We need a robot that does the daily rounds in transformer yards. Utilities send someone out in all weathers to read dials and look for hot joints. They want a small four-wheeled machine that does it with a zoom camera and a thermal camera, and sends the pictures over the yard's 5.8 GHz radio. Plan on 150 a year.

It drives on concrete, gravel and ramps up to 15 degrees, at 3 km/h or better. It follows the magnetic strip and RFID tags already laid flush in the paths, and must turn round on a path 1 m wide. Keep it within 600 mm wide, 750 long and 1,050 high, and under 60 kg so that two people can load it. Leave 50 mm clear under the belly, and reckon with 5 g jolts. The cameras sit at least 650 mm up, look all round and from 25 degrees down to straight overhead, and return to a stored view within 0.2 degrees. They must still move with 0.5 kg of ice or bigger lens on each. Rain and dust to IP54, and clear windows on a damp morning.

It runs on 24 V, averages 130 W and lasts 5 hours. It backs onto our existing docks, which have two contacts 66 mm apart, 110 mm above the ground. One button stops everything that moves. It stands on a ramp without power, a dead one can still be pushed, and it stops for people ahead or behind. We have a general metal shop with welding, printers and paint. Nearby there are moulders for plastic and rubber, foundries, forges, stampers, extruders, tube benders, spinners, vacuum formers, gear cutters, die cutters and electronics assemblers.

---

## What the yard asks

I size for the 60 kg limit (589 N) on 250 mm tyres.

- Ramp: 589 × sin 15° = 152 N, or 9.5 N m a side.
- Turning on the spot: the tyres scrub sideways. At a grip of 0.6 each side needs 0.6 × 589 × 350 / (2 × 470) = 132 N, or 16 N m.
- Jolt: the head weighs about 12 kg with ice, so 5 g gives 589 N.
- Energy: 130 W × 5 h = 650 Wh.

## Turning on a 1 m path, looking all round

| Question | Chosen | Alternative | Why it loses |
|---|---|---|---|
| Steering | Four fixed wheels, skid steered | Steered front axle | At 350 mm wheelbase and 30° lock the radius is 606 mm: a circle over 1.2 m |
| Drive | One gearmotor a side, belted to both wheels | Four wheel motors | On gravel one wheel may do its side's work, so each motor would need the full 16 N m: four motors, brakes and drivers instead of two |
| Camera height | Fixed mast | Lifting mast | A fixed mast reaches 650 mm; a lift adds an axis and a moving cable |
| Head drive | Worm | Toothed belts | Belts let an iced camera drop without power, unless a brake is added |
| Head leads | Slip ring | Cable loop | A loop must be unwound |

The wheelbase (350) is shorter than the track (470) because scrub grows with their ratio. A square layout of 470 would ask 22 N m.

## Two drives past one battery

The left motor lies over the front axle and the right one over the rear axle. The battery sits low between them, and both sides use the same pieces turned half round.

Each 250 W, 3,000 rpm motor gives 0.8 × 36 × 0.8 = 23 N m through a 36:1 planetary reducer, with 44 N m at peak. The wheels turn at 83 rpm, or 1.09 m/s. The 24-tooth HTD 8M pulleys have a 30.6 mm pitch radius, so one belt may pull 23 / 0.0306 = 750 N, and about 1,440 N at peak, which the 20 mm belts have yet to prove: the maker's rating must cover both, or they must be wider. The drive pulley is therefore borne on both sides, by the reducer and by a 6805 bearing. Its cradle slides on the tub's wall, and one jack screw sets each belt.

Spring-applied brakes of 0.3 N m hold 2 × 0.3 × 36 / 0.125 = 173 N, against 152 N on the ramp. The reducers' losses raise the braking to 173 / 0.8 = 216 N, and I estimate that about 300 N lifts the rear wheels. Brakes of 0.5 N m would reach 360 N and lift them. A latching knob on the rear door pulls both open by cable, so a dead robot can be pushed.

For the axles I let two wheels carry everything and scrub, for margin, at a grip of 0.8 instead of 0.6: 235 N at 125 mm, plus 295 N of weight 6 mm outside the axle's shoulder, is 31 N m. At the keyed end, taken as 16.5 mm round (441 mm³), that is about 70 MPa. Torque and the notches at key seats and shoulder come on top, and the belt's pull bends the inner end, so the axle's fatigue must be worked out before release. The two 6204 bearings stand 47 mm apart, the outer one 25 mm inside the tyre's middle; they take about 780 and 1,080 N, before the belt's pull.

## A dry tub behind a wet nose

A folded 4 mm tub carries everything. Its floor is 75 mm up, and skids under the magnetic guide bars come down to 60 mm. A welded bulkhead parts the electrics from the space behind the nose and front cover, where rain may enter and drain. Foam closes the deck, rear door and board lid.

The dock contacts stand 49 mm out from the door, 9 mm beyond the stop button, so they touch first. Diodes keep them dead off the dock.

## A head that holds its aim

The mast is a 75 × 5 mm tube. The jolt gives 589 N × 0.413 m = 243 N m at its foot; over 18,050 mm³ that is 13 MPa.

Both cameras sit on one through shaft, so one angle serves both pictures. The head's body is two identical castings. Pan runs on two 32005 taper rollers, and tilt on two 6805 bearings 139 mm apart.

Each axis has a 60-tooth wheel of module 1, a single-start worm and a 0.55 N m stepper. Running torque is 0.38 × 60 × 0.26 × 0.95 = 5.6 N m, rated 5.5. Ice at the front windows asks 2 × 0.5 × 9.81 × 0.11 = 1.1 N m of tilt. Pan carries none of this on the level, and 0.3 N m of it on a 15° ramp. The 3.6° lead angle locks the worm. A backlash of 0.05 mm at 30 mm radius is 0.1°.

## How the pieces are made at 150 a year

| Pieces | Material | Process, and what it asks |
|---|---|---|
| Tub, bulkhead, door, shell, front cover, wing | Aluminium 5052, 1.5 to 4 mm | Laser cut and folded where needed; corner reliefs |
| Nose; lamp and eye brackets | Steel DC01, 1.5 mm; S235, 2.5 mm | Laser cut, folded, powder coated |
| Adapter, pedestal, head halves | Aluminium A356 | Sand cast with 1 to 2° draft; mating faces and seats milled |
| Camera housings | Aluminium 6063 | Extruded; one section for both |
| Bearing housings, hubs, rims, mast, pillars | Aluminium 6061 | Turned, some milled |
| Cradle plates, nut rings | Aluminium 6061 | Cut from plate; boss, seats and threads machined |
| Axles; head shafts | C45; stainless 303 | Turned, key seats milled |
| Worms; wheels | 16MnCr5; phosphor bronze | Hardened, seats ground; hobbed |
| Board lid | ABS | Thermoformed with 4° draft |
| Lamp collar | ASA | Printed; lamp recesses on four sides would need a mould with four slides |
| Gaskets | Foam, silicone | Die cut flat |

## Bought in

Gearmotors, belts, bearings, seals, foam-filled tyres, cameras, lamps, computer and radio are bought. So is the 25.6 V, 30 Ah battery: 768 Wh. Four ultrasonic probes and two corner sensors watch front and rear.

## Leads that never wind up

The head's leads climb inside the mast, part at a round plug and pass an 18-way slip ring. Camera leads run through the hollow tilt shaft, with a fan heater in each camera housing. Most of the door's leads cross in a loom on its hinge side.

The stop button has two contacts, each with its own relay. Either relay cuts all four drives and closes the brakes without software.

## Building and opening it

1. Weld and coat the tub, then bolt in the axle units.
2. Lower in the drives with their belts loose, lay these over the axle pulleys, tighten and clamp.
3. Slide in the battery; fit tray, crossmember, shell, nose and mast.
4. Build the head on the bench, plug in its leads while the left half is off, and bolt it on.
5. Fit cameras, then the loaded door. Plug the control board in from the front and fit lid, cover and wheels.

In service the front cover comes off after six screws and the board lid after fourteen. With the door open, the battery's strap slackened and its stop removed, the battery slides out over the floor.

## Check against the brief

- Width 600: met, 544 over the wheel caps. Length 750: met, 647 over the dock contacts.
- Height 1,050: met, 920 at the worst tilt.
- 1 m path: met, the tyres sweep about 0.8 m.
- 60 kg: to be weighed. The design mass is 50 kg, but my estimates by group add up to 57.
- 3 km/h: met, 3.9 on the level and 3.1 on ramps, where the speed is held to 0.85 m/s. Downhill on a full battery each braking resistor may take 152 × 0.85 × 0.8 / 2 = 52 W, which is too much for one of 50 W; they are rated 75.
- Belly 50 mm: met, 60.
- 15° ramp: met for driving and standing. Turning on the spot there can ask 26 N m a side, above the 23 rated but below the peak, so only briefly.
- Camera height 650: met; the windows are still 723 up at 30° down.
- View: met, with endless pan and −30 to +90° tilt. At 25° down, a picture 40° high has its lower edge at 45°. From a lens 735 up and 199 short of the antenna, that edge passes the antenna at 735 − 199 = 536. A long whip, 787 high, would stand in the picture toward the rear, so the antenna is a stub that ends at 527. The radio's reach with it is to be tested.
- Stored view within 0.2°: to be tested; the gears take 0.1°. The wheels are cut without a throat, so each pair must be run in and shimmed, and shimmed again at overhaul.
- Ice: met, 1.1 of 5.5 N m.
- 24 V, 5 hours at 130 W: met by a new, warm pack, 5.9 hours. Below 650 / 768 = 85% of its capacity, through age or frost, it falls short, so the maker's figures must settle its size. Charging below 0 °C needs a pack heater, which isn't in the model yet. The average of 130 W has still to be summed over a round.
- Dock: met in place, 66 apart and 110 up; the buyer must say whether it gives 29.2 V. Strip: met; the bars are 63 mm up and read to 80.
- Tags: to be tested. The reader lies across the middle, 63 mm above the tags, and reaches 100, less what the aluminium floor behind it takes. It is a bar 240 long, so that its screws and lead come up beside the battery. A short reader would have to sit 120 mm to one side, and would be likely to miss tags on the centre line.
- Radio, stop button and pushing by hand: provided, to be tested.
- IP54, clear windows, gravel, 5 g on the whole robot: to be tested.
- Stopping for people: not shown. The sensors are specified without a safety rating; rated ones must be chosen, with a reach beyond the stops below, and wired to the stop relays instead of only to the control board.
- Weak spot: the brakes have to hold 152 N and stay well under the 300 N or so that lifts the rear wheels, so stops are long. Downhill from 0.85 m/s, 216 − 152 = 64 N is left to slow 60 kg, which takes 0.34 m; without the reducers' losses it would take about 1 m. The lifting force is an estimate: the centre of gravity must be measured, and this stop needs an early test.
- Weak spot: the head's electronics are reached only on the bench, after the zoom camera and left half come off.

design.py (build123d, millimetres) builds the pieces and their assembly, and ends with product, the parts list, where each made piece names the folder of its shop programs. Part 1 of 5:

FILE: design.py
"""Four-wheel substation inspection robot: skid-steered base, mast, and a pan-tilt head with a zoom and a thermal camera.

The robot faces -y; its own left is +x.
"""
import math
from functools import cache

from build123d import *


# Running gear
TYRE_D, TYRE_W, TRACK, WHEELBASE = 250, 70, 470, 350
AXLE_Z = TYRE_D / 2
TYRE_GROOVES, GROOVE_PITCH, TREAD_TEETH = 5, 11, 100
TYRE_BORE, TYRE_BEAD = 98, 64  # free sizes, which the rim stretches and squeezes
RIM_SEAT, RIM_LIP, RIM_BORE, LIP_T = 101.6, 114, 92, 3  # 4 inch rim
SPOKES, SPOKE_W, CAP_D, CROWN_D, CAP_RISE, WHEEL_PCD = 3, 7, 42, 40, 4, 70

# Body
TUB_T, SKIN_T, TRAY_T = 4, 1.5, 2
TUB_X, FLOOR_Z, DECK_Z, REAR_Y, FLOOR_Y = 178, 75, 355, 292, -222
RIM_Z, WALL_X, INSIDE_Z = DECK_Z - SKIN_T, TUB_X - TUB_T, FLOOR_Z + TUB_T
LEDGE_W, LEDGES = 28, ((-200, -78), (78, 252))
SEAL_Z, END_SEALS, END_SEAL_W, SEAL_SINK = RIM_Z - 4, (-216, 258), 10, 1
BULKHEAD_Y, BULKHEAD_LEADS = -220, [(s * x, 153) for s in (1, -1) for x in (67, 87)]
BULKHEAD_WINDOWS = [((-47, 306), 194, 28), ((-47, 192), 194, 13), ((106, 256), 84, 142)]  # two for leads and one for a hand: middle, width, height
WINDOW_CORNER, EDGING_T, EDGING_LAP, LOWER_LEADS_Z = 6, 0.8, 1.4, 188
LID_Z, LID_ROOM, LID_CORNER, LID_FLANGE, LID_T, LID_DRAFT = 256, (300, 144, 44), 10, 17, 2, 4
LID_SCREWS = [(x, y) for x in (-140, -70, 0, 70, 140) for y in (-81, 81)] + [(x, y) for x in (-159, 159) for y in (-30, 30)]
EAVE_X, SKIRT_X, SKIRT_Z, SKIRT_Y, SKIRT_TAIL, FACET_Z = TUB_X + 2.5, 212, 257, (-230, 290), 185, 341
SKIRT_LEAN = math.atan((SKIRT_X - EAVE_X) / (DECK_Z - SKIRT_Z))
BROW_Y, FACE_Y, FACE_TOP, FACE_LOW, FACE_HALF = -262, -292, 325, 172, (156, 172)
CHEEK_Y = FACE_Y + (FACE_HALF[1] - TUB_X) * (BROW_Y - FACE_Y) / (FACE_HALF[0] - TUB_X + (FACE_HALF[1] - FACE_HALF[0]) * (FACE_TOP - RIM_Z) / (FACE_TOP - FACE_LOW))
CHIN_Z, CHIN_Y, LIP_W = 135, -226, 22
EAR_Y, EAR_LAP = -252, 18
PROBE_X, PROBE_Z, CORNER_Y, CORNER_Z, CORNER_H = 67, 153, -268, 150, 28
WING_X, WING_Z, WING_LOW, WING_Y = 166, 477, 405, (155, 240, 290)
ANTENNA_AT, ANTENNA_L = (-119, 265), 50  # it ends below the cameras' view
LAMP_X, LAMP_Y, LAMP_Z, LAMP_D, LAMP_FOOT_H, YOKE_W, YOKE_T = 113, -186, 431, 70, 17, 76, 2.5
EYE_Y, EYE_Z, EYE_W, EYE_H, EYE_L, EYE_PIVOT = -200, 428, 56, 64, 44, -20
GLAND_AT, LEAD_HOLE = (-2, -160), (-141, 244)
GLAND_HOLES = [(0, 3), (2.6, -1.5), (-2.6, -1.5)]  # driving camera, left lamp, right lamp
DECK_SCREWS = [(s * 161, y) for s in (1, -1) for y in (-190, -95, 95)]
WING_SCREWS = [(s * 157, y) for y in (174, 275) for s in (1, -1)]
RAIL_SCREWS = WING_SCREWS[2:] + [(s * 52, WING_SCREWS[2][1]) for s in (1, -1)]
BROW_SCREWS = [(x, -250) for x in (-125, 0, 125)]
SILL_SCREWS = [(x, -280) for x in (-125, 0, 125)]
CHIN_SCREWS = [(x, -201) for x in (-140, 0, 140)]
CORNER_SCREWS, CORNER_LEG, CORNER_PIVOT, EYE_SCREWS = (-7, 7), 12, 8, (-16, 16)
CORNER_LEAD, GROMMET_HOLE, GROMMET_RECESS = (-242, 153), 8, (12, 2)
FRAME_W, LINTEL_H, DOOR_GAP, DOOR_FOAM, DOOR_NUT = 20, 28, 2, 3, 7.1
DOOR_Y, DOOR_TOP, DOORWAY = REAR_Y + DOOR_GAP + TUB_T, 345, (WALL_X - FRAME_W, SEAL_Z - LINTEL_H)
DOOR_SCREWS = [(s * (WALL_X - FRAME_W / 2), z) for s in (1, -1) for z in (100, 180, 260)] + [(x, SEAL_Z - LINTEL_H / 2) for x in (-150, -50, 50, 150)]
HINGE_Z, HINGE_LEAF, HINGE_R, HINGE_HOLES = (140, 220), (33, 40, 2), 4, [(26, y) for y in (-12, 12)]
SHELL_SEAL, SHELL_SEAL_Z, MAST_HOLE = ((6.4, 8.4), 6), FACET_Z - 3, 40
BEAM_HALF, BEAM_H, BEAM_SCREWS = 70, 38, [(y, 328) for y in (-35, 35)]

# Axle unit, measured outward from the tub's side
AXLE_D, HOUSING_D, HOUSING_PILOT, HOUSING_FLANGE, HOUSING_PCD, HOUSING_T = 20, 58, 56, 92, 80, 11
BEARING_6204, BEARING_6805, BEARING_626 = (20, 47, 14), (25, 37, 7), (6, 19, 6)
RING_PLAY, CUP_GRIP = 0.02, 0.04  # round a ring that is set with retaining compound; on taper cups that are pressed into aluminium
WHEEL_BEARINGS, CIRCLIP_AT, AXLE_SEAL_AT, HOUSING_ENDS = (-22, 25), 39, 42, (-25, 49)
CIRCLIP_GROOVE, AXLE_THREAD = (49.5, 1.85), 18
HOUSING_RING, HOUSING_GROOVE = (58, 3.5), (5, 2.7)  # face seal under the flange: bore and cord; width and depth
HUB_AT, SPLIT_AT, HUB_END, WEB_T, HUB_D = 51, 60, 75, 7, 32
TYRE_AT = TRACK / 2 - TUB_X
RIM_ENDS = (TYRE_AT - 33, TYRE_AT + 33)
PULLEY_AT, PULLEY_L, PULLEY_FACE, PULLEY_RIM = -28, 47, 22, 1.5
AXLE_KEYS = ((-51.5, 36), (63, 20))  # middle and length of two DIN 6885 keys, 6 x 6
KEY_W, KEY_SEAT, KEY_RISE, KEY_PLAY = 6, 3.5, 2.8, 0.01  # JS9 in the hubs
END_WASHERS, SEAL_RING_T, SQUEEZE = (4, 3), 1, 0.8  # on axle and reducer shaft; under sealed screw heads; what is left of flat rubber
WHEEL_TURNS = (7.5, 52.5, 97.5, 22.5)

# Belt drive, HTD 8M, the same on both sides
BELT_PITCH, BELT_W, PULLEY_TEETH, BELT_TEETH = 8, 20, 24, (55, 115)
SHORT_C, LONG_C = [(n - PULLEY_TEETH) * BELT_PITCH / 2 for n in BELT_TEETH]
MOTOR_Y = (SHORT_C**2 - LONG_C**2) / (2 * WHEELBASE)
MOTOR_Z = AXLE_Z + math.sqrt(SHORT_C**2 - (MOTOR_Y + WHEELBASE / 2) ** 2)
BELT_ANGLES = [math.degrees(math.atan2(AXLE_Z - MOTOR_Z, y - MOTOR_Y)) for y in (-WHEELBASE / 2, WHEELBASE / 2)]
MOTOR_X, REDUCER_PILOT, REDUCER_PCD, REDUCER_SHAFT = 92, 50, 70, 14  # 60 mm reducer face
REDUCER_L, MOTOR_L, BRAKE_D, BRAKE_L, COUNTER_L, MOTOR_W = 84, 100, 46, 25, 18, 60
LEVER_TURN, LEVER_PIVOT, LEVER_EYE, LEVER_Z = 45, 28, 60, -17  # the brake's hand release
RELEASE_PULL, RELEASE_L, RELEASE_WIRES = 8, 56, (-2.5, 2.5)
DRIVE_PULLEY_AT = TUB_X + PULLEY_AT - PULLEY_L - MOTOR_X
CRADLE_T, CRADLE_L, CRADLE_RIM, PILLAR_D, PILLAR_SPIGOT, PILLAR_THREAD = 8, WALL_X - MOTOR_X, 11, 16, (10, 3), 13
FORK = Rot(0, 0, sum(BELT_ANGLES) / 2)  # its x runs midway between the two belts
PILLARS = [(-33, 48), (33, 48), tuple((FORK * Pos(96, 0)).position)[:2]]  # all outside the loops of both belts; the lowest stands 17 from each
CRADLE_GUIDE, LUG_W = FORK * Pos(70, 0), 14
CRADLE_WAIST = [(12, -33), (33, -40)]  # the root of the lowest pillar's arm, which leaves a spanner room at both jack screws
JOURNAL_AT, BOSS_D, BOSS_SEAT = PULLEY_L + 3, 48, 9
BOSS_END = DRIVE_PULLEY_AT + JOURNAL_AT - CRADLE_L
NUT_RING, BRACKET_PCD, TENSION_TRAVEL, JACK_L = (57, 92, 10), 74, 6, (30, 45)
JACK_PORT, JACK_PORT_D = Rot(0, 0, BELT_ANGLES[1]) * Pos(BOSS_D / 2 + JACK_L[1] + 2, 0), 32  # in the wall, for a spanner on the long jack screw
DRIVER_AT, DRIVER, DRIVER_SCREWS = (150, 301), (118, 76, 30), [(x, y) for x in (-50, 50) for y in (-28, 28)]

# Battery and electronics
BATTERY, PAD, PAD_FOAM, PAD_T, LINER_T, LINER_RAMP, STRAP_X = (170, 250, 128), (120, 220, 8), 4, 3, 0.5, 14, 88
BATTERY_Z = INSIDE_Z + PAD_T + LINER_T
STRAP_Z = BATTERY_Z + BATTERY[2] + LINER_T + PAD_T + TRAY_T
STRAP_SCREWS = [(x, y) for x in (-102, 102) for y in (-60, 60)]
BATTERY_END, STOP_SCREWS = BATTERY[1] / 2 + 0.5, [(x, 18) for x in (-30, 30)]
MOUNTS, MOUNT_H = [(x, y) for x in (-76, 76) for y in (-12, 108)], 15
TRAY_Z, TRAY_HALF, TRAY_Y = STRAP_Z + MOUNT_H + TRAY_T, 98, (-20, 116)
CONTROL_AT, CONTROL_BOARD, BOARD_T, CONTROL_POST, PLUG_ROW = (-44, 243), (200, 84), 1.6, 8, 34  # on the front of the bulkhead
CONTROL_HOLES = [(x, y) for x in (-95, 0, 95) for y in (-22, 22)]
UPPER_PLUGS = {"left drive": -89, "computer": -73, "left brake": -61, "stop 1": -50, "stop 2": -41, "release": -27, "contactor": -14, "weather": 0, "collar": 13,
               "head": 28, "right lamp": 42, "left lamp": 52, "supply": 63, "right brake": 75, "right drive": 89}
LOWER_PLUGS = {"tag": -75, "front guide": -58, "right corner": -43, "right probe": -23, "rear guide": 4, "right rear probe": 22, "left rear probe": 38, "battery": 54, "left probe": 70, "left corner": 85}
CONTROL_PLUGS = {name: (x, s * PLUG_ROW) for s, row in ((1, UPPER_PLUGS), (-1, LOWER_PLUGS)) for name, x in row.items()}
# Units with two M4 holes in the base: length, width, height, hole pitch, and the place of their middle
COMPUTER, TILT_SENSOR = (130, 100, 45, 100, (0, 48)), (44, 16, 14, 30, (0, 107))
BRIDGE, NET_SWITCH, CONVERTER = (90, 60, 26, 70, (-103, 288)), (80, 54, 24, 60, (-103, 220)), (74, 54, 24, 56, (-103, 150))
CHARGE_GUARD, CONTACTOR, FUSE_BOX = (50, 30, 16, 36, (-18, 160)), (56, 44, 48, 40, (45, 160)), (64, 40, 30, 48, (114, 160))
GUIDE_BAR, TAG_READER, BRAKE_RESISTOR = (200, 28, 12, 150, (0, 0)), (240, 60, 12, 190, (0, 102)), (90, 24, 20, 70, (-25, 273))
TAG_LEAD = (-107, 102)  # beside the battery, like the reader's screws
GUIDE_Y, GUIDE_LEAD, GUIDE_SEAT, GUIDE_SCREWS = (-148, 192), -92, 8, [(x, y) for x in (-117, 117) for y in (-7, 7)]
SKID, SKID_H, SKID_RAMP, FLOOR_DRAIN = (106, 17, 20), 15, 30, (125, 265)  # half length, half width and foot; height; slope of its ramps
PACK_PORTS, PACK_FUSE, PACK_FUSE_POST = {"charge": 33, "main": 54, "data": 69}, (28, 18, 12), 19
STOP_AT, SWITCH_AT, SOCKET_AT, RELEASE_AT, MIC_AT, WEATHER_AT = (0, 300), (125, 300), (115, 258), (55, 291), (70, 220), (115, 220)
SPEAKER_AT, SPEAKER_PITCH, SPEAKER_CONE, DOCK_AT, REAR_PROBES = (0, 220), 76, 58, (0, 110), [(s * 120, 102) for s in (1, -1)]
DOCK, DOCK_POCKET, DOCK_THREAD, DOCK_SCREWS = (124, 50, 44), (110, 20, 36), 17, [(x, y) for x in (-40, 40) for y in (-17.5, 17.5)]
CONTACT, CONTACT_X, CONTACT_SCREWS = (50, 26, 4), (-33, 33), (-13, 13)

# Mast and collar
MAST_D, MAST_WALL, MAST_TOP = 75, 5, 531
FOOT_D, FOOT_T, FOOT_PCD, FOOT_SEAT = 130, 10, 110, 3
FOOT_RING, FOOT_GROOVE = 120, (2.5, 1.55)
SPIGOT_L, MAST_BORE, MAST_SCREW_DROP, SPIGOT_GROOVE = 24, 66, 12, (62.8, -20.4, -17.6)
COLLAR_Z, COLLAR_W, COLLAR_H, COLLAR_INSIDE = 573, 178, 50, 160
COLLAR_TOP, COLLAR_GASKET, COLLAR_FOAM, COLLAR_GROOVE = 4, (166, 156), 3, 2
RIBS, RIB_R, PLATE_W, PLATE_T = 8, 70, 166, 8
PLATE_CORNER, PLATE_RIM, WEIR = 11, 3, (155, 155, 5.5)  # the lower gasket lies on the plate's rim, round its raised middle
PANEL, PANEL_DEPTH, LED_D, LED_X, PANEL_SCREWS, LAMP_BOARD = (134, 31, 2), 5, 8, (-38, 0, 38), (-19, 19), (96, 26)
LAMP_PLUGS, LAMP_POST = {"in": (-29, 7), "out": (29, 7)}, 2
HEAD_Z = COLLAR_Z + COLLAR_H
HEAD_BOLTS = [(x, y) for x in (-70, 70) for y in (-70, 70)]

# Head
PAN, TILT, TILT_RANGE = -51, 27, (-35, 95)  # the controller keeps 5 deg clear of both end stops
TILT_Z, TABLE_Z = 778, 689
PEDESTAL_W, PEDESTAL_T, PEDESTAL_D, PEDESTAL_BORE, BOSS_H = 168, 9, (166.5, 164), (150, 152.5), 15
DRAIN_D, DRAIN_L, TABLE_ROOM, CHEEK_BORE, PORT_D = 8, 15, (153, 12), (9, 5), 10
NECK_D, DRIP_BORE, DRIP_H = 156, 157.4, 4  # the T-body's skirt hangs over the pedestal's neck
PAN_FLANGE, PAN_RING, TABLE_RING = (42, 3), 35, 130
SHELL_END, SHELL_PAD, PAD_D, SHELL_WALL, SHELL_LOW, SHELL_DRAFT = 80, 66, 111, 4, TABLE_Z - TILT_Z, 2
# Level sections of the T-body from the tilt axis down: height, half length, half width, fullness
SHELL_ROWS = [(0, 84, 74.5, 6), (-16, 84, 75, 5.3), (-32, 84, 75.8, 4.1), (-48, 82.5, 76.6, 3), (-64, 79.5, 77.4, 2.3), (-80, 79.5, 79.4, 2.1), (-98, 82, 82, 2.05)]
SEAM_SCREWS, SEAM_SEAT, SCALLOP_D = [(41, 54), (71, -54)], 10, 9
SCALLOPS = [(s, screw, way) for s in (1, -1) for screw, way in zip(SEAM_SCREWS, (37, 90))]  # side, screw, and the way it opens from upright
RING_R, RING_T, TABLE_D, TABLE_T, TABLE_PCD, SEAM_DOWEL = 64, 11, 149, 6, 141, (70.5, -83.5)
SHAFT_D, SHAFT_BORE, SEAL_LAND, TAPER_OD, TAPER_T, TAPER_CUP = 25, 13, 30, 47, 15, 11.5  # 32005 bearings
PAN_BEARING_Z, PAN_HUB_Z, PAN_HUB_PCD, PAN_HUB_FLANGE, NUT_H = 650, 642, 76, (88, 7), 7
SLIP_POST, SLIP_PCD, SLIP_THREAD, WIRE_TUBE_D, WIRE_TUBE_BORE, WIRE_TUBE_L = 15, 60, 6.5, 10, 7.5, 123
SLIP_FLANGE, SLIP_FLANGE_T, SLIP_FLANGE_PCD, SLIP_L, ROTOR_D = 44.5, 2.4, 35, 35, 7.9  # 22 mm capsule slip ring
HEAD_PLUG, HEAD_PLUG_Z = (20, 50), 500  # it hangs in the mast, under the slip ring
HEAD_BOARD_D, HEAD_BOARD_BORE, HEAD_BOARD_X, HEAD_POST, BOARD_FEET = 114, 39, 56, 4, [(34, y) for y in (-20, 20)]
HEAD_PLUGS = {"slip ring": (-37, -6.5), "bus": (-37, -19), "zoom link": (-45, -9), "thermal link": (-45, -21), "pan motor": (-32, 36), "pan encoder": (-29, -37),
              "tilt motor": (24, -37), "tilt encoder": (28, 36), "zoom": (47, -10), "thermal": (37, -22)}

# Worm unit, the same on both axes: the wheel turns about z and the worm lies along x
MODULE, WHEEL_TEETH, WORM_D, PRESSURE, BACKLASH = 1, 60, 16, 20, 0.05
# The worm's polished flanks are run in on the wheel, which beds a band 0.1 deep into its teeth. The block then sits on a peelable shim that is thinned to 0.05 of backlash,
# and again at each overhaul: a layer of 0.05 takes up 0.07 deg. The tips are cut short, so that they clear the roots with all of the shim gone.
ADDENDUM, MESH_SHIM, MESH_HOLE = 0.8 * MODULE, 0.4, 5
CENTRES, LEAD = (MODULE * WHEEL_TEETH + WORM_D) / 2, math.pi * MODULE
HELIX = math.degrees(math.atan(MODULE / WORM_D))
WORM_H, WHEEL_FACE, WHEEL_HUB, SHIM_T, ENCODER_T = 13, 10, 38, 1, 7
WHEEL_TOP, WHEEL_KEY = WORM_H + WHEEL_FACE / 2, (9.5, 14)
WORM_HALF, WORM_SHOULDER, WORM_END, WORM_NECK, WORM_FITS = 12, 18, 42, 9, (6.006, 5.99)
BLOCK_X, BLOCK_Y, BLOCK_H, BLOCK_PLATE_T, WORM_SHIM = (-27, 24), (-16, 12), 31, 3, 0.5
PILOT_D, PILOT_H, PILOT_BORE, LEAD_IN = 64, 5, 40, 0.5  # block and reader seat on this pilot round the wheel's bearing
STOP_R, STOP_PIN, STOP_SLOT, STOP_ARC = 23, (4, 16), 8, 120
STOP_PIN_AT = Rot(0, 0, 90 + sum(TILT_RANGE) / 2) * Pos(STOP_R, 0, WHEEL_TOP)
UNIT_SCREWS, READER_H, READER_STAY = [(x, 50) for x in (-13, 13)], 35, [(x, 50) for x in (-5, 5)]
PLATE_SCREWS, STEPPER_C, STEPPER_W, STEPPER_L = [(-11, 5.5), (-11, 25.5), (7, 26.5)], 42, 42.3, 48
STEPPER_HOLES = [(x, y) for x in (-15.5, 15.5) for y in (-15.5, 15.5)]  # NEMA 17
GT2_TEETH, GT2_AT, GT2_HUB = 20, 28, 6
BLOCK_WINDOW, WORM_PASS = (2 * WORM_SHOULDER + 2, 21, 3.5, 3), 14  # length, height, corner and floor of the window
PAN_KEYS = ((BOSS_H / 2 + 0.5, WHEEL_KEY[1] - 2), (TABLE_Z - HEAD_Z + WHEEL_KEY[0], WHEEL_KEY[1]))
TILT_BODY, TILT_BORE, TILT_SEAL, WINDOW_AT, WINDOW = 28.5, 11, (SHAFT_D, 35, 4), 31, (26, 10)
TILT_SPRING, TILT_WEB, WAVE_T, WAVE_FREE = 1.5, 31, 0.4, 3.6  # a wave washer behind the left bearing, and a shim as thick behind the right one

# Cameras: z looks forward and y is up
CAMERA_X, CASE_W, CASE_H, CASE_L, CASE_ARCH, CASE_CORNER = 131, 82, 102, 194, 48, 14
CASE_WALL, CASE_SIDE, CAP_T, CAP_SPIGOT, CAP_EDGE, GASKET_T = 3, 6, 12, 3, 4, 1.5
CAP_AT, SHAFT_RING_SEAT = CASE_L / 2 + SQUEEZE * GASKET_T, 30.5  # the tie rods squeeze the gaskets by a fifth
FLANGE_D, FLANGE_T, FLANGE_PCD, FLANGE_DOWEL = 64, 9, 50, (-25, 0)
TILT_END, SHAFT_PCD, SHAFT_THREAD, SHAFT_DOWEL, ACCESS_D = CAMERA_X - CASE_W / 2, 18, 12, (3, 12), 26
DIAMOND_D, DIAMOND_LAND, DIAMOND_FLANK = 2.98, 0.8, 30  # its head takes up 0.035 either way between the two holes
LENS_ROOM, LENS_RECESS, CAP_HOLLOW = 52, 9, 60
ROD_L, ROD_THREAD, RODS = 216.5, 6.5, [(x, y) for x in (-25, 25) for y in (-34, 34)]
GLASS_RIM, GLASS_T, GERMANIUM_D, GERMANIUM_T, BEZEL = 7, 4, 38, 3, (46, 0.5)
SLED_Y, SLED_SCREWS, MODULE_SCREWS, HEATER_SCREWS = -29, [(x, -39) for x in (-8, 8)], (48, 24), (-44, -60)
SHIELD_GAP, SHIELD_LOW, SHIELD_KNEE, SHIELD_CORNER, SHIELD_TURN = 2, -27, 30, 15, 38
SHIELD_ENDS, SHIELD_CHIN, SHIELD_SCREWS = (-138, 128), 108, (62, -84)

PITCH = {3: 0.5, 4: 0.7, 5: 0.8, 6: 1, 8: 1.25, 10: 1}  # M10 is the fine thread of the screw plugs
CLEAR = {3: 3.4, 4: 4.5, 5: 5.5, 6: 6.6, 8: 9}
CLINCH = {3: (4.2, 6.3, 1.5), 4: (5.4, 7.9, 2), 5: (6.4, 8.7, 2), 6: (8.7, 11, 4)}  # hole, body, height
UP = (Align.CENTER, Align.CENTER, Align.MIN)
DOWN = (Align.CENTER, Align.CENTER, Align.MAX)
FLIP = Rot(180, 0, 0)


# ---------------------------------------------------------------- features

def profile(*corners):
    """A half section for revolving about z, from (radius, z) corners; a third number chamfers that corner."""
    points = []
    for before, here, after in zip(corners[-1:] + corners[:-1], corners, corners[1:] + corners[:1]):
        at = Vector(here[0], 0, here[1])
        points += [at + (Vector(to[0], 0, to[1]) - at).normalized() * here[2] for to in (before, after)] if len(here) > 2 else [at]
    return Face(Wire.make_polygon(points))


def sleeve(bore, outside, low, high, edge=0):
    """The half section of a plain ring."""
    return profile(*[(d / 2, z, edge) if edge and d else (d / 2, z) for d, z in ((bore, low), (outside, low), (outside, high), (bore, high))])


def circle(diameter, count, start=0):
    return [(diameter / 2 * math.cos(math.radians(start + 360 * k / count)), diameter / 2 * math.sin(math.radians(start + 360 * k / count))) for k in range(count)]


def facing(point, normal, x_dir=None):
    """A place whose z points out of a face."""
    return Plane(point, x_dir=x_dir or ((0, 1, 0) if abs(normal[0]) > 0.9 else (1, 0, 0)), z_dir=normal).location


def above(points, z):
    return [Pos(x, y, z) for x, y in points]


def below(points, z):
    return [Pos(x, y, z) * FLIP for x, y in points]


def drill(places, diameter, depth):
    with Locations(*places):
        Cylinder(diameter / 2, depth, align=DOWN, mode=Mode.SUBTRACT)


def bore_in(places, diameter, depth, lead=LEAD_IN):
    """A bore with a lead-in."""
    drill(places, diameter, depth)
    with Locations(*places):
        Cone(diameter / 2, diameter / 2 + lead, lead, align=DOWN, mode=Mode.SUBTRACT)


def tap(places, size, depth):
    """A blind thread; its core is drilled three pitches deeper."""
    drill(places, size, depth)
    drill(places, round(size - PITCH[size], 1), depth + 3 * PITCH[size])


def countersink(places, size, depth):
    """For an ISO 10642 screw."""
    bore_in(places, CLEAR[size], depth, 1.12 * size - CLEAR[size] / 2)


def face_groove(bore, size, place):
    """For an O-ring of this bore; size is the groove's width and depth."""
    add(place * Solid.revolve(sleeve(bore, bore + 2 * size[0], -size[1], 0), 360, Axis.Z), mode=Mode.SUBTRACT)


def key_seat(diameter, middle, length, width=KEY_W, depth=KEY_SEAT):
    """A round-ended keyway on the +x side of a shaft."""
    with BuildSketch(Plane.YZ.offset(diameter / 2 - depth)) as seat:
        with Locations((0, middle)):
            SlotOverall(length, width, rotation=90)
    extrude(seat.sketch, amount=depth, mode=Mode.SUBTRACT)


def key_way(bore, width=KEY_W, rise=KEY_RISE):
    """A broached keyway on the +x side of a bore."""
    Box(bore / 2 + rise, width + KEY_PLAY, 400, align=(Align.MIN, Align.CENTER, Align.CENTER), mode=Mode.SUBTRACT)


def fold(thickness, inside, base, *flanges, radius=None):
    """Sheet metal from the sharp outlines of one side. A flange is (number of the wall it hangs on, outline); the base is wall 0.
    Each shared edge becomes a bend, and walls that only meet are cut back for a corner seam. The metal lies toward inside."""
    radius = radius or thickness
    walls = [[Vector(p) for p in outline] for outline in (base, *(f[1] for f in flanges))]
    edges = lambda wall: list(zip(wall, wall[1:] + wall[:1]))
    normal = lambda wall: sum((p.cross(q) for p, q in edges(wall)), Vector()).normalized()

    def shared(one, other):
        for i, (p, q) in enumerate(edges(one)):
            way = (q - p).normalized()
            for j, ends in enumerate(edges(other)):
                runs = [(e - p).dot(way) for e in ends]
                if all((e - p).cross(way).length < 1e-3 for e in ends) and min(max(runs), (q - p).length) - max(min(runs), 0) > 1:
                    return i, j, runs[0] < runs[1]

    if normal(walls[0]).dot(Vector(inside)) < 0:
        walls[0].reverse()
    for k, (parent, _) in enumerate(flanges, 1):
        if shared(walls[parent], walls[k])[2]:
            walls[k].reverse()
    cuts, bends = [[0] * len(wall) for wall in walls], []
    for k in range(1, len(walls)):
        for other in range(k):
            if meet := shared(walls[other], walls[k]):
                i, j, _ = meet
                p, q = edges(walls[k])[j]
                angle = normal(walls[other]).get_angle(normal(walls[k]))
                side = 1 if normal(walls[k]).cross(q - p).dot(normal(walls[other])) > 0 else -1
                reach, bent = radius + thickness * (side > 0), other == flanges[k - 1][0]
                cuts[other][i] = cuts[k][j] = (reach if bent else thickness + 0.1) * math.tan(math.radians(angle / 2))
                bends += [(other, i, k, j, side * reach, side * angle)] * bent
    flats = []
    for wall, cut in zip(walls, cuts):
        up = normal(wall)
        lines = [(p + up.cross(q - p).normalized() * c, (q - p).normalized()) for (p, q), c in zip(edges(wall), cut)]
        flats.append([p + u * ((q - p).cross(v).dot(up) / u.cross(v).dot(up)) for (p, u), (q, v) in zip(lines[-1:] + lines[:-1], lines)])
    solids = [Solid.extrude(Face(Wire.make_polygon(flat)), normal(flat) * thickness) for flat in flats]
    for parent, i, k, j, reach, angle in bends:
        (p, q), up = edges(flats[parent])[i], normal(flats[parent])
        way = (q - p).normalized()
        runs = sorted((e - p).dot(way) for e in edges(flats[k])[j])
        a, b = p + way * max(runs[0], 0), p + way * min(runs[1], (q - p).length)
        solids.append(Solid.revolve(Face(Wire.make_polygon([a, b, b + up * thickness, a + up * thickness])), abs(angle), Axis(p + up * reach, way * -math.copysign(1, angle))))
    return solids[0].fuse(*solids[1:], tol=1e-4).clean()


def level(z, x0, x1, y0, y1):
    return [(x0, y0, z), (x1, y0, z), (x1, y1, z), (x0, y1, z)]


def strip(a, b, x0, x1):
    """A wall across the robot between two (y, z) lines."""
    return [(x0, *a), (x1, *a), (x1, *b), (x0, *b)]


def side_wall(x, *corners):
    return [(x, y, z) for y, z in corners]


def upright(x, y0, y1, z0, z1):
    return side_wall(x, (y0, z0), (y1, z0), (y1, z1), (y0, z1))


def on_rear(x, z):
    return facing((x, DOOR_Y, z), (0, 1, 0))


def on_bulkhead(x, z):
    return facing((x, BULKHEAD_Y, z), (0, -1, 0))


def base_holes(unit):
    """The two screw holes of a unit, on the plate that carries it."""
    *_, pitch, (x, y) = unit
    return [(x + s * pitch / 2, y) for s in (-1, 1)]


# Both sides of the robot are one design, turned half round
SIDES = [Location(), Rot(0, 0, 180)]
AXLES = [side * facing((TUB_X, y, AXLE_Z), (1, 0, 0)) for side in SIDES for y in (-WHEELBASE / 2, WHEELBASE / 2)]
MAST_SCREWS = [Rot(0, 0, a) * facing((MAST_D / 2, 0, -MAST_SCREW_DROP), (1, 0, 0)) for a in (90, 210, 330)]
FOOT_SCREWS, TABLE_SCREWS, PAN_HUB_SCREWS = circle(TABLE_PCD, 6, -60)[:3], circle(TABLE_PCD, 6, 120), circle(PAN_HUB_PCD, 4, 45)
BRACKET_SCREWS, SHAFT_SCREWS, SHAFT_DOWELS = circle(BRACKET_PCD, 4, 45), circle(SHAFT_PCD, 4, 45), circle(SHAFT_PCD, 2)
CLAMP_SCREWS = [*BRACKET_SCREWS, tuple(CRADLE_GUIDE.position)[:2]]
JACKS = [Rot(0, 0, a) * facing((NUT_RING[1] / 2, 0, NUT_RING[2] / 2), (1, 0, 0)) for a in BELT_ANGLES]
GUIDES = [Pos(0, y, FLOOR_Z) * side for y, side in zip(GUIDE_Y, SIDES)]
HINGES = [[facing((TUB_X, DOOR_Y + HINGE_R, z), (1, 0, 0), (0, -1, 0)) for z in HINGE_Z], [facing((TUB_X + HINGE_R, DOOR_Y, z), (0, 1, 0), (-1, 0, 0)) for z in HINGE_Z]]
DOOR_UNITS = (BRIDGE, NET_SWITCH, CONVERTER, CHARGE_GUARD, CONTACTOR, FUSE_BOX, (SPEAKER_PITCH, SPEAKER_AT))
CHARGE_POST = facing((PACK_FUSE_POST, BATTERY[1] / 2 + 7, 70), (0, 1, 0))
DRAINS = [Rot(0, 0, a) * facing((0, PEDESTAL_D[0] / 2, PEDESTAL_T + 0.5 + DRAIN_D / 2), (0, 1, 0)) for a in (-30, 0, 30)]
UNIT_HOLES = [(x, s * y) for s in (-1, 1) for x, y in UNIT_SCREWS]
PORTS = [Rot(0, 0, PAN) * place for place in below(FOOT_SCREWS + UNIT_SCREWS[:1], 0)]


# ---------------------------------------------------------------- body

# Tub, shell, front cover, nose, wing and sunshields are too large or too limp to tumble: their flat blanks are brushed on both sides, which breaks every cut edge by 0.3. The break is not drawn

def make_tub():
    """Its bend reliefs, like the corner seams of shell, cover and nose, are filled with seam sealer before painting; left open here"""

    (front, _), (_, back) = LEDGES

    def relief(y, rear_z=RIM_Z, front_z=RIM_Z):
        """A slot in the side's top edge, beside the end of a ledge."""
        return (y, rear_z), (y, RIM_Z - 3 * TUB_T), (y - TUB_T, RIM_Z - 3 * TUB_T), (y - TUB_T, front_z)

    def side(s):
        """Its top edge steps down where the end seals cross it."""
        return side_wall(s * TUB_X, (FLOOR_Y, FLOOR_Z), (REAR_Y, FLOOR_Z), (REAR_Y, SEAL_Z), *relief(back + TUB_T, SEAL_Z), *relief(LEDGES[1][0]), *relief(LEDGES[0][1] + TUB_T),
                         *relief(front, RIM_Z, SEAL_Z), (BULKHEAD_Y, SEAL_Z), (BULKHEAD_Y, RIM_Z), (BROW_Y + SKIN_T, RIM_Z), (CHEEK_Y + SKIN_T, FACE_LOW), (CHEEK_Y + SKIN_T, CHIN_Z + 3))

    with BuildPart() as tub:
        add(fold(TUB_T, (0, 0, 1), level(FLOOR_Z, -TUB_X, TUB_X, FLOOR_Y, REAR_Y), (0, side(1)), (0, side(-1)),
                 *[(wall, level(RIM_Z, s * TUB_X, s * (TUB_X - LEDGE_W), *span)) for wall, s in ((1, 1), (2, -1)) for span in LEDGES]))
        drill(AXLES, HOUSING_PILOT + 0.3, TUB_T)
        drill([axle * Pos(p) for axle in AXLES for p in circle(HOUSING_PCD, 4, 45)], CLEAR[6], TUB_T)
        for turn in SIDES:
            wall = turn * facing((TUB_X, 0, 0), (1, 0, 0))
            drill([wall * Pos(MOTOR_Y, MOTOR_Z) * Pos(p) for p in CLAMP_SCREWS], CLEAR[6], TUB_T)
            drill([wall * Pos(MOTOR_Y, MOTOR_Z) * JACK_PORT], JACK_PORT_D, TUB_T)
            drill([wall * Pos(p) for p in base_holes(BRAKE_RESISTOR)], CLEAR[4], TUB_T)
            drill([wall * Pos(DRIVER_AT) * Pos(p) for p in DRIVER_SCREWS], CLEAR[4], TUB_T)
            drill([wall * Pos(p) for p in BEAM_SCREWS], CLEAR[5], TUB_T)
        for s in (1, -1):
            drill([facing((s * TUB_X, CORNER_Y + y, CORNER_Z), (s, 0, 0)) for y in CORNER_SCREWS], 4, TUB_T)
            drill([facing((s * TUB_X, *CORNER_LEAD), (s, 0, 0))], GROMMET_HOLE, TUB_T)
        drill(above(DECK_SCREWS + WING_SCREWS[:2], RIM_Z), 4, TUB_T)
        drill([leaf * Pos(p) for leaf in HINGES[0] for p in HINGE_HOLES], 4, TUB_T)
        drill(below(CHIN_SCREWS, FLOOR_Z), 4, TUB_T)
        drill(below(STRAP_SCREWS + [(x, BATTERY_END + y) for x, y in STOP_SCREWS], FLOOR_Z), CLEAR[5], TUB_T)
        drill([guide * place for guide in GUIDES for place in below(GUIDE_SCREWS + base_holes(GUIDE_BAR), 0)], 4, TUB_T)
        drill([guide * Pos(GUIDE_LEAD, 0, TUB_T) for guide in GUIDES], GROMMET_HOLE, TUB_T)
        drill(below([FLOOR_DRAIN], FLOOR_Z), PORT_D, TUB_T)
        drill(below(base_holes(TAG_READER), FLOOR_Z), CLEAR[4], TUB_T)
        drill(below([TAG_LEAD], FLOOR_Z), GROMMET_HOLE, TUB_T)
    return tub.part


def make_bulkhead():
    """Welded in all round, it parts the electrics from the wet room behind nose and cover. The control board stands on its front, under a sealed lid."""
    with BuildPart() as bulkhead:
        add(fold(TRAY_T, (0, 1, 0), strip((BULKHEAD_Y, INSIDE_Z), (BULKHEAD_Y, SEAL_Z), -WALL_X, WALL_X), (0, level(SEAL_Z, -WALL_X, WALL_X, BULKHEAD_Y, LEDGES[0][0] - TUB_T))))
        fillet(bulkhead.edges().filter_by(Axis.Y).group_by(Axis.Z)[0], TUB_T + 0.5)
        drill([on_bulkhead(*p) for p in BULKHEAD_LEADS], GROMMET_HOLE, TRAY_T)
        drill([on_bulkhead(*CONTROL_AT) * Pos(p) for p in CONTROL_HOLES], CLINCH[3][0], TRAY_T)
        drill([on_bulkhead(0, LID_Z) * Pos(p) for p in LID_SCREWS], DOOR_NUT, TRAY_T)
        with BuildSketch(Plane(on_bulkhead(0, 0))):
            for middle, width, height in BULKHEAD_WINDOWS:
                with Locations(middle):
                    RectangleRounded(width, height, WINDOW_CORNER)
        extrude(amount=-TRAY_T, mode=Mode.SUBTRACT)
    return bulkhead.part


def lid_outline(out=0):
    with BuildSketch() as outline:
        RectangleRounded(LID_ROOM[0] + 2 * out, LID_ROOM[1] + 2 * out, LID_CORNER + out)
    return outline.sketch


def lid_form(wall=0, flange=LID_FLANGE):
    """The shape that the lid is drawn over, on its base plate; with a wall, the lid's outside."""
    with BuildPart() as form:
        extrude(Pos(0, 0, wall) * lid_outline(wall), amount=LID_ROOM[2], taper=LID_DRAFT)
        fillet(form.edges().group_by(Axis.Z)[-1], 5 + wall)
        with Locations((0, 0, wall)):
            Box(LID_ROOM[0] + 2 * flange, LID_ROOM[1] + 2 * flange, wall + 10, align=DOWN)
    return form.part


def make_board_lid():
    """With the front cover and this lid off, every plug of the control board is in sight and at hand."""
    with BuildPart() as lid:
        add(lid_form(LID_T))
        add(lid_form(), mode=Mode.SUBTRACT)
        drill(above(LID_SCREWS, LID_T), CLEAR[4], LID_T)
    return lid.part


def make_lid_gasket():
    with BuildPart() as gasket:
        extrude(lid_outline(LID_FLANGE), amount=DOOR_FOAM)
        extrude(lid_outline(), amount=DOOR_FOAM, mode=Mode.SUBTRACT)
        drill(below(LID_SCREWS, 0), DOOR_NUT + 0.4, DOOR_FOAM)
    return gasket.part


def make_seal_rail():
    """It carries the rear end seal; rain that gets under the deck's edge runs off its ends."""
    with BuildPart() as rail:
        add(fold(TRAY_T, (0, 0, -1), level(SEAL_Z, -WALL_X, WALL_X, LEDGES[1][1] + TUB_T, REAR_Y - TUB_T)))
        drill(above(RAIL_SCREWS, SEAL_Z), DOOR_NUT, TRAY_T)
    return rail.part


def make_end_seal():
    """A foam strip across the tub, whose legs stand on the side tapes. It is drawn as cut, pressed into both its seats."""
    skirt = lambda z: EAVE_X + (DECK_Z - z) * math.tan(SKIRT_LEAN) - SKIN_T / math.cos(SKIRT_LEAN) + SEAL_SINK
    top, under, wall = RIM_Z + SEAL_SINK, SEAL_Z - SEAL_SINK, TUB_X - SEAL_SINK
    half = [(wall, under), (wall, FACET_Z), (skirt(FACET_Z), FACET_Z), (skirt(top), top)]
    with BuildPart() as seal:
        with BuildSketch() as outline:
            Polygon(*half, *[(-x, z) for x, z in half[::-1]], align=None)
            fillet(outline.vertices().group_by(Axis.Y)[-1], SKIN_T + SEAL_SINK)
        extrude(amount=END_SEAL_W)
    return seal.part


def make_guide_bracket():
    """A skid under the guide bar, which reads through it. Its ramps end at the tub's floor and bear on it, so that the robot rides over a stone."""
    (x, y, foot), edge = SKID, TRAY_T * math.cos(math.radians(SKID_RAMP))
    toe = y + (SKID_H - edge) / math.tan(math.radians(SKID_RAMP))
    with BuildPart() as bracket:
        add(fold(TRAY_T, (0, 0, 1), level(-SKID_H, -x, x, -y, y), *[(0, upright(s * x, 3 - y, y - 3, -SKID_H, -TRAY_T)) for s in (1, -1)],
                 *[(wall, level(-TRAY_T, s * x, s * (x + foot), 3 - y, y - 3)) for wall, s in ((1, 1), (2, -1))],
                 *[(0, strip((s * y, -SKID_H), (s * toe, -edge), 4 - x, x - 4)) for s in (1, -1)]))
        drill(below(GUIDE_SCREWS, -TRAY_T), CLEAR[4], TRAY_T)
    return bracket.part


def rear_outline(half, low, high, corner):
    with BuildSketch() as outline:
        with Locations((0, low)):
            Rectangle(2 * half, high - low, align=(Align.CENTER, Align.MIN))
        fillet(outline.vertices().group_by(Axis.Y)[0], corner)
    return outline.sketch


def doorway(sill):
    with BuildSketch() as opening:
        with Locations((0, sill)):
            RectangleRounded(2 * DOORWAY[0], DOORWAY[1] - sill, 4, align=(Align.CENTER, Align.MIN))
    return opening.sketch


def make_rear_frame():
    """It has no sill, so that the battery slides out over the floor."""
    with BuildPart() as frame:
        with BuildSketch():
            add(rear_outline(WALL_X, INSIDE_Z, SEAL_Z, TUB_T + 0.5))
            add(doorway(0), mode=Mode.SUBTRACT)
            with Locations(*DOOR_SCREWS):
                Circle(DOOR_NUT / 2, mode=Mode.SUBTRACT)
        extrude(amount=TUB_T)
    return frame.part


def door_outline():
    return rear_outline(TUB_X, FLOOR_Z, DOOR_TOP, 2 * TUB_T)


def make_door_gasket():
    with BuildPart() as gasket:
        with BuildSketch():
            add(door_outline())
            add(doorway(INSIDE_Z + TUB_T), mode=Mode.SUBTRACT)
            with Locations(*DOOR_SCREWS):
                Circle(DOOR_NUT / 2 + 0.2, mode=Mode.SUBTRACT)
        extrude(amount=DOOR_FOAM)
    return gasket.part


def make_rear_door():
    with BuildPart() as door:
        with BuildSketch():
            add(door_outline())
            for places, d in (([STOP_AT, SWITCH_AT], 22.3), (REAR_PROBES, 18.3), ([SOCKET_AT, RELEASE_AT], 16.2), ([MIC_AT, WEATHER_AT], 12.2)):
                with Locations(*places):
                    Circle(d / 2, mode=Mode.SUBTRACT)
            with Locations(*DOOR_SCREWS, *[p for unit in DOOR_UNITS for p in base_holes(unit)]):
                Circle(CLEAR[4] / 2, mode=Mode.SUBTRACT)
            with Locations(*[(TUB_X + HINGE_R - x, z + y) for z in HINGE_Z for x, y in HINGE_HOLES]):
                Circle(4 / 2, mode=Mode.SUBTRACT)
            with Locations(SPEAKER_AT):
                with GridLocations(0, 9, 1, 5):
                    SlotOverall(42, 4, mode=Mode.SUBTRACT)
                with Locations((0, 2 - SPEAKER_CONE / 2)):  # drains the cone
                    SlotOverall(10, 4, mode=Mode.SUBTRACT)
            with Locations(DOCK_AT):
                SlotOverall(*DOCK_POCKET[:2], mode=Mode.SUBTRACT)
                with Locations(*DOCK_SCREWS):
                    Circle(CLEAR[5] / 2, mode=Mode.SUBTRACT)
        extrude(amount=TUB_T)
    return door.part


def speaker_outline():
    with BuildSketch() as outline:
        Circle(SPEAKER_CONE / 2 + 5)
        SlotCenterToCenter(SPEAKER_PITCH, 12)
    return outline.sketch


def make_speaker_gasket():
    with BuildPart() as gasket:
        extrude(speaker_outline(), amount=GASKET_T)
        drill([FLIP], SPEAKER_CONE, GASKET_T)
        drill(below([(s * SPEAKER_PITCH / 2, 0) for s in (1, -1)], 0), CLEAR[4], GASKET_T)
    return gasket.part


def make_crossmember():
    end, low = WALL_X - 0.1, -BEAM_H
    with BuildPart() as beam:
        add(fold(TUB_T, (0, 0, -1), level(0, -end, end, -BEAM_HALF, BEAM_HALF),
                 *[(0, strip((s * BEAM_HALF, 0), (s * BEAM_HALF, low), 10 - end, end - 10)) for s in (1, -1)],
                 *[(0, upright(s * end, 10 - BEAM_HALF, BEAM_HALF - 10, 0, low)) for s in (1, -1)]))
        drill([Location()], MAST_HOLE, TUB_T)
        drill(above(circle(FOOT_PCD, 6), 0), CLINCH[6][0], TUB_T)
        drill([facing((s * end, y, z - RIM_Z), (s, 0, 0)) for s in (1, -1) for y, z in BEAM_SCREWS], CLINCH[5][0], TUB_T)
    return beam.part


def make_shell():
    """A lip at the rear drips the deck's rain clear of the door, which swings out under it."""
    eave, lip = EAVE_X, DOOR_Y + 5
    (front, back), drop = SKIRT_Y, (DECK_Z - FACET_Z) / (DECK_Z - SKIRT_Z)
    flare, tail = eave + (SKIRT_X - eave) * drop, back + (SKIRT_TAIL - back) * drop
    skirt = [(eave, front, DECK_Z), (eave, back, DECK_Z), (SKIRT_X, SKIRT_TAIL, SKIRT_Z), (SKIRT_X, front, SKIRT_Z)]
    ends = ([(flare, front, FACET_Z), (SKIRT_X, front, SKIRT_Z), (TUB_X + 0.5, front, SKIRT_Z), (TUB_X + 0.5, front, FACET_Z)],
            [(flare, tail, FACET_Z), (SKIRT_X, SKIRT_TAIL, SKIRT_Z), (eave, back, SKIRT_Z), (eave, back, FACET_Z)])
    skirts = [[(s * x, y, z) for x, y, z in skirt] for s in (1, -1)]
    facets = [(wall, [(s * x, y, z) for x, y, z in end]) for wall, s in ((1, 1), (2, -1)) for end in ends]
    with BuildPart() as shell:
        add(fold(SKIN_T, (0, 0, -1), level(DECK_Z, -eave, eave, BROW_Y + 2, lip), *[(0, skirt) for skirt in skirts], *facets,
                 (0, strip((lip, DECK_Z), (lip, DOOR_TOP + 1), -eave, eave))))
        drill(above(DECK_SCREWS + WING_SCREWS[:2] + RAIL_SCREWS + BROW_SCREWS + [(x, EYE_Y) for x in EYE_SCREWS], DECK_Z), CLEAR[4], SKIN_T)
        drill(above(circle(FOOT_PCD, 6) + [(s * LAMP_X, LAMP_Y) for s in (1, -1)], DECK_Z), CLEAR[6], SKIN_T)
        for at, d in (((0, 0), MAST_HOLE + 10), (GLAND_AT, 20.3), (LEAD_HOLE, GROMMET_HOLE)):
            drill(above([at], DECK_Z), d, SKIN_T)
    return shell.part

def make_front_cover():
    """The service hatch: it carries no lead, and pulls off forward after six screws."""
    top, low = FACE_HALF
    face = [(-top, FACE_Y, FACE_TOP), (top, FACE_Y, FACE_TOP), (low, FACE_Y, FACE_LOW), (-low, FACE_Y, FACE_LOW)]
    brow = [(-top, FACE_Y, FACE_TOP), (top, FACE_Y, FACE_TOP), (TUB_X, BROW_Y, RIM_Z), (-TUB_X, BROW_Y, RIM_Z)]
    cheeks = [[(s * top, FACE_Y, FACE_TOP), (s * low, FACE_Y, FACE_LOW), (s * TUB_X, CHEEK_Y, FACE_LOW), (s * TUB_X, BROW_Y, RIM_Z)] for s in (1, -1)]
    with BuildPart() as cover:
        add(fold(SKIN_T, (0, 1, 0), face, (0, brow), *[(0, cheek) for cheek in cheeks],
                 (1, level(RIM_Z, 6 - WALL_X, WALL_X - 6, BROW_Y, BROW_Y + LIP_W)), (0, level(FACE_LOW, 6 - low, low - 6, FACE_Y, FACE_Y + LIP_W))))
        drill(above(BROW_SCREWS, RIM_Z), CLINCH[4][0], SKIN_T)
        drill(below(SILL_SCREWS, FACE_LOW), CLINCH[4][0], SKIN_T)
    return cover.part


def make_nose():
    """Its ears lap the tub's sides against spray from the tyres; rain that gets behind it runs down the chin and leaves at the floor's corners."""
    half, under = TUB_X + SKIN_T, FLOOR_Z - SKIN_T
    ear = [(FACE_Y, CHIN_Z), (FACE_Y, FACE_LOW - 1), (EAR_Y, FACE_LOW - 1), (EAR_Y, CHIN_Z - EAR_LAP), (CHIN_Y + EAR_LAP, under + 3), (CHIN_Y + EAR_LAP, under), (CHIN_Y, under)]
    chin = Plane((0, FACE_Y, CHIN_Z), x_dir=(1, 0, 0), z_dir=(0, CHIN_Z - under, CHIN_Y - FACE_Y))
    with BuildPart() as nose:
        add(fold(SKIN_T, (0, 1, 0), strip((FACE_Y, FACE_LOW), (FACE_Y, CHIN_Z), -half, half),
                 (0, level(FACE_LOW, 2 - WALL_X, WALL_X - 2, FACE_Y, FACE_Y + LIP_W)),
                 (0, strip((FACE_Y, CHIN_Z), (CHIN_Y, under), -half, half)),
                 (2, level(under, 8 - TUB_X, TUB_X - 8, CHIN_Y, CHIN_Y + 34)),
                 *[(0, side_wall(s * half, *ear)) for s in (1, -1)]))
        drill(above(SILL_SCREWS, FACE_LOW), CLEAR[4], SKIN_T)
        with BuildSketch(chin):  # the cover's screws go up through these
            with Locations(*[(x, (y - FACE_Y) / chin.y_dir.Y) for x, y in SILL_SCREWS]):
                SlotOverall(18, 10, rotation=90)
        extrude(amount=SKIN_T, mode=Mode.SUBTRACT)
        drill(below(CHIN_SCREWS, under), CLEAR[4], SKIN_T)
        drill([facing((s * PROBE_X, FACE_Y, PROBE_Z), (0, -1, 0)) for s in (1, -1)], 18.3, SKIN_T)
        drill([facing((s * half, CORNER_Y + y, CORNER_Z), (s, 0, 0)) for s in (1, -1) for y in CORNER_SCREWS], CLEAR[4], SKIN_T)
    return nose.part


def channel(width, depth, height, thickness):
    """A U of strip, open toward +z, with its legs at both ends of x."""
    return fold(thickness, (0, 0, 1), level(0, -width / 2, width / 2, -depth / 2, depth / 2), *[(0, upright(s * width / 2, -depth / 2, depth / 2, 0, height)) for s in (1, -1)])


def leg_holes(width, height):
    return [facing((s * width / 2, 0, height), (s, 0, 0)) for s in (1, -1)]


def make_corner_bracket():
    with BuildPart() as bracket:
        add(channel(CORNER_H, 28, CORNER_LEG, SKIN_T))
        fillet(bracket.edges().filter_by(Axis.X).group_by(Axis.Z)[-1], 4)
        drill(below([(0, y) for y in CORNER_SCREWS], 0), CLEAR[4], SKIN_T)
        drill(leg_holes(CORNER_H, CORNER_PIVOT), CLEAR[3], SKIN_T)
    return bracket.part


def make_wing():
    """Its feet stand on sealing washers."""
    (toe, brow, back), foot = WING_Y, DECK_Z + SEAL_RING_T
    chin = brow + (toe - brow) * (WING_Z - WING_LOW) / (WING_Z - foot)
    with BuildPart() as wing:
        add(fold(SKIN_T, (0, 0, -1), level(WING_Z, -WING_X, WING_X, brow, back),
                 *[(0, side_wall(s * WING_X, (brow, WING_Z), (back, WING_Z), (back, foot), (toe, foot))) for s in (1, -1)],
                 (0, strip((brow, WING_Z), (chin, WING_LOW), -WING_X, WING_X)), (0, strip((back, WING_Z), (back, WING_LOW), -WING_X, WING_X)),
                 *[(wall, level(foot, s * WING_X, s * (WING_X - 18), toe + 6, back - 4)) for wall, s in ((1, 1), (2, -1))]))
        drill(below(WING_SCREWS, foot), CLEAR[4], SKIN_T)
        drill(above([ANTENNA_AT], WING_Z), 12.2, SKIN_T)
    return wing.part


def make_lamp_bracket():
    pivot = LAMP_Z - DECK_Z - LAMP_FOOT_H
    with BuildPart() as bracket:
        add(channel(YOKE_W, 20, pivot + 9, YOKE_T))
        fillet(bracket.edges().filter_by(Axis.X).group_by(Axis.Z)[-1], 8)
        drill([FLIP], CLEAR[6], YOKE_T)
        drill(leg_holes(YOKE_W, pivot), CLEAR[5], YOKE_T)
    return bracket.part


def make_lamp_foot():
    with BuildPart() as foot:
        revolve(profile((CLEAR[6] / 2, 0), (23, 0, 0.3), (23, 5, 1), (9, 5), (9, LAMP_FOOT_H, 0.5), (CLEAR[6] / 2, LAMP_FOOT_H)), Axis.Z)
    return foot.part


def make_eye_bracket():
    width, pivot = EYE_W + 2 * YOKE_T, EYE_Z + EYE_PIVOT - DECK_Z
    with BuildPart() as bracket:
        add(channel(width, 24, pivot + 8, YOKE_T))
        fillet(bracket.edges().filter_by(Axis.X).group_by(Axis.Z)[-1], 8)
        drill(below([(x, 0) for x in EYE_SCREWS], 0), CLEAR[4], YOKE_T)
        drill(leg_holes(width, pivot), CLEAR[5], YOKE_T)
    return bracket.part


def dock_outline():
    with BuildSketch() as outline:
        RectangleRounded(*DOCK[:2], 5)
    return outline.sketch


def make_dock_block():
    """It holds the contacts further out than anything else on the door; their studs stand in a pocket that opens to the inside."""
    with BuildPart() as block:
        extrude(dock_outline(), amount=DOCK[2])
        with BuildSketch():
            SlotOverall(*DOCK_POCKET[:2])
        extrude(amount=DOCK_POCKET[2], mode=Mode.SUBTRACT)
        drill(above([(x + dx, 0) for x in CONTACT_X for dx in CONTACT_SCREWS], DOCK[2]), CLEAR[4], DOCK[2] - DOCK_POCKET[2])
        tap(below(DOCK_SCREWS, 0), 5, DOCK_THREAD)
    return block.part


def make_dock_gasket():
    with BuildPart() as gasket:
        with BuildSketch():
            add(dock_outline())
            SlotOverall(*DOCK_POCKET[:2], mode=Mode.SUBTRACT)
            with Locations(*DOCK_SCREWS):
                Circle(CLEAR[5] / 2, mode=Mode.SUBTRACT)
        extrude(amount=GASKET_T)
    return gasket.part


def make_dock_contact():
    with BuildPart() as contact:
        with BuildSketch():
            RectangleRounded(*CONTACT[:2], 4)
        extrude(amount=CONTACT[2])
        countersink(above([(x, 0) for x in CONTACT_SCREWS], CONTACT[2]), 4, CONTACT[2])
    return contact.part


# ---------------------------------------------------------------- wheels and drive

def make_bearing_housing():
    inner, outer = HOUSING_ENDS
    seat = BEARING_6204[1] / 2
    with BuildPart() as housing:
        revolve(profile((20.5, inner, 0.3), (HOUSING_PILOT / 2, inner, 1), (HOUSING_PILOT / 2, 0), (HOUSING_FLANGE / 2, 0, 0.3), (HOUSING_FLANGE / 2, HOUSING_T, 0.5),
                        (HOUSING_D / 2, HOUSING_T), (HOUSING_D / 2, outer, 1), (seat, outer, 0.5), (seat, WHEEL_BEARINGS[0]), (20.5, WHEEL_BEARINGS[0])), Axis.Z)  # 6204 seat, H7
        revolve(sleeve(2 * seat - 1, CIRCLIP_GROOVE[0], CIRCLIP_AT, CIRCLIP_AT + CIRCLIP_GROOVE[1]), Axis.Z, mode=Mode.SUBTRACT)  # DIN 472 groove
        face_groove(HOUSING_RING[0], HOUSING_GROOVE, FLIP)  # O-ring 58 x 3.5
        drill(above(circle(HOUSING_PCD, 4, 45), HOUSING_T), 6, HOUSING_T)
    return housing.part


def make_axle():
    low, high, seat, fit = PULLEY_AT - PULLEY_L + 0.5, HUB_END - 0.5, AXLE_D / 2 + 0.005, AXLE_D / 2 - 0.01
    with BuildPart() as axle:
        revolve(profile((0, low), (fit, low, 0.8), (fit, PULLEY_AT), (seat, PULLEY_AT + 0.1), (seat, CIRCLIP_AT), (12.5, CIRCLIP_AT, 0.3), (12.5, HUB_AT, 0.8),
                        (fit, HUB_AT), (fit, high, 0.8), (0, high)), Axis.Z)  # 6204 seats, k6
        for middle, length in AXLE_KEYS:
            key_seat(AXLE_D, middle, length)
        tap([Pos(0, 0, high), Pos(0, 0, low) * FLIP], 8, AXLE_THREAD)
    return axle.part


def make_bearing_spacer():
    with BuildPart() as spacer:
        revolve(sleeve(20.5, 26, 0, WHEEL_BEARINGS[1] - WHEEL_BEARINGS[0] - BEARING_6204[2], 0.3), Axis.Z)
    return spacer.part


def make_pulley_spacer():
    with BuildPart() as spacer:
        revolve(sleeve(20.5, 26, 0, WHEEL_BEARINGS[0] - PULLEY_AT, 0.3), Axis.Z)
    return spacer.part
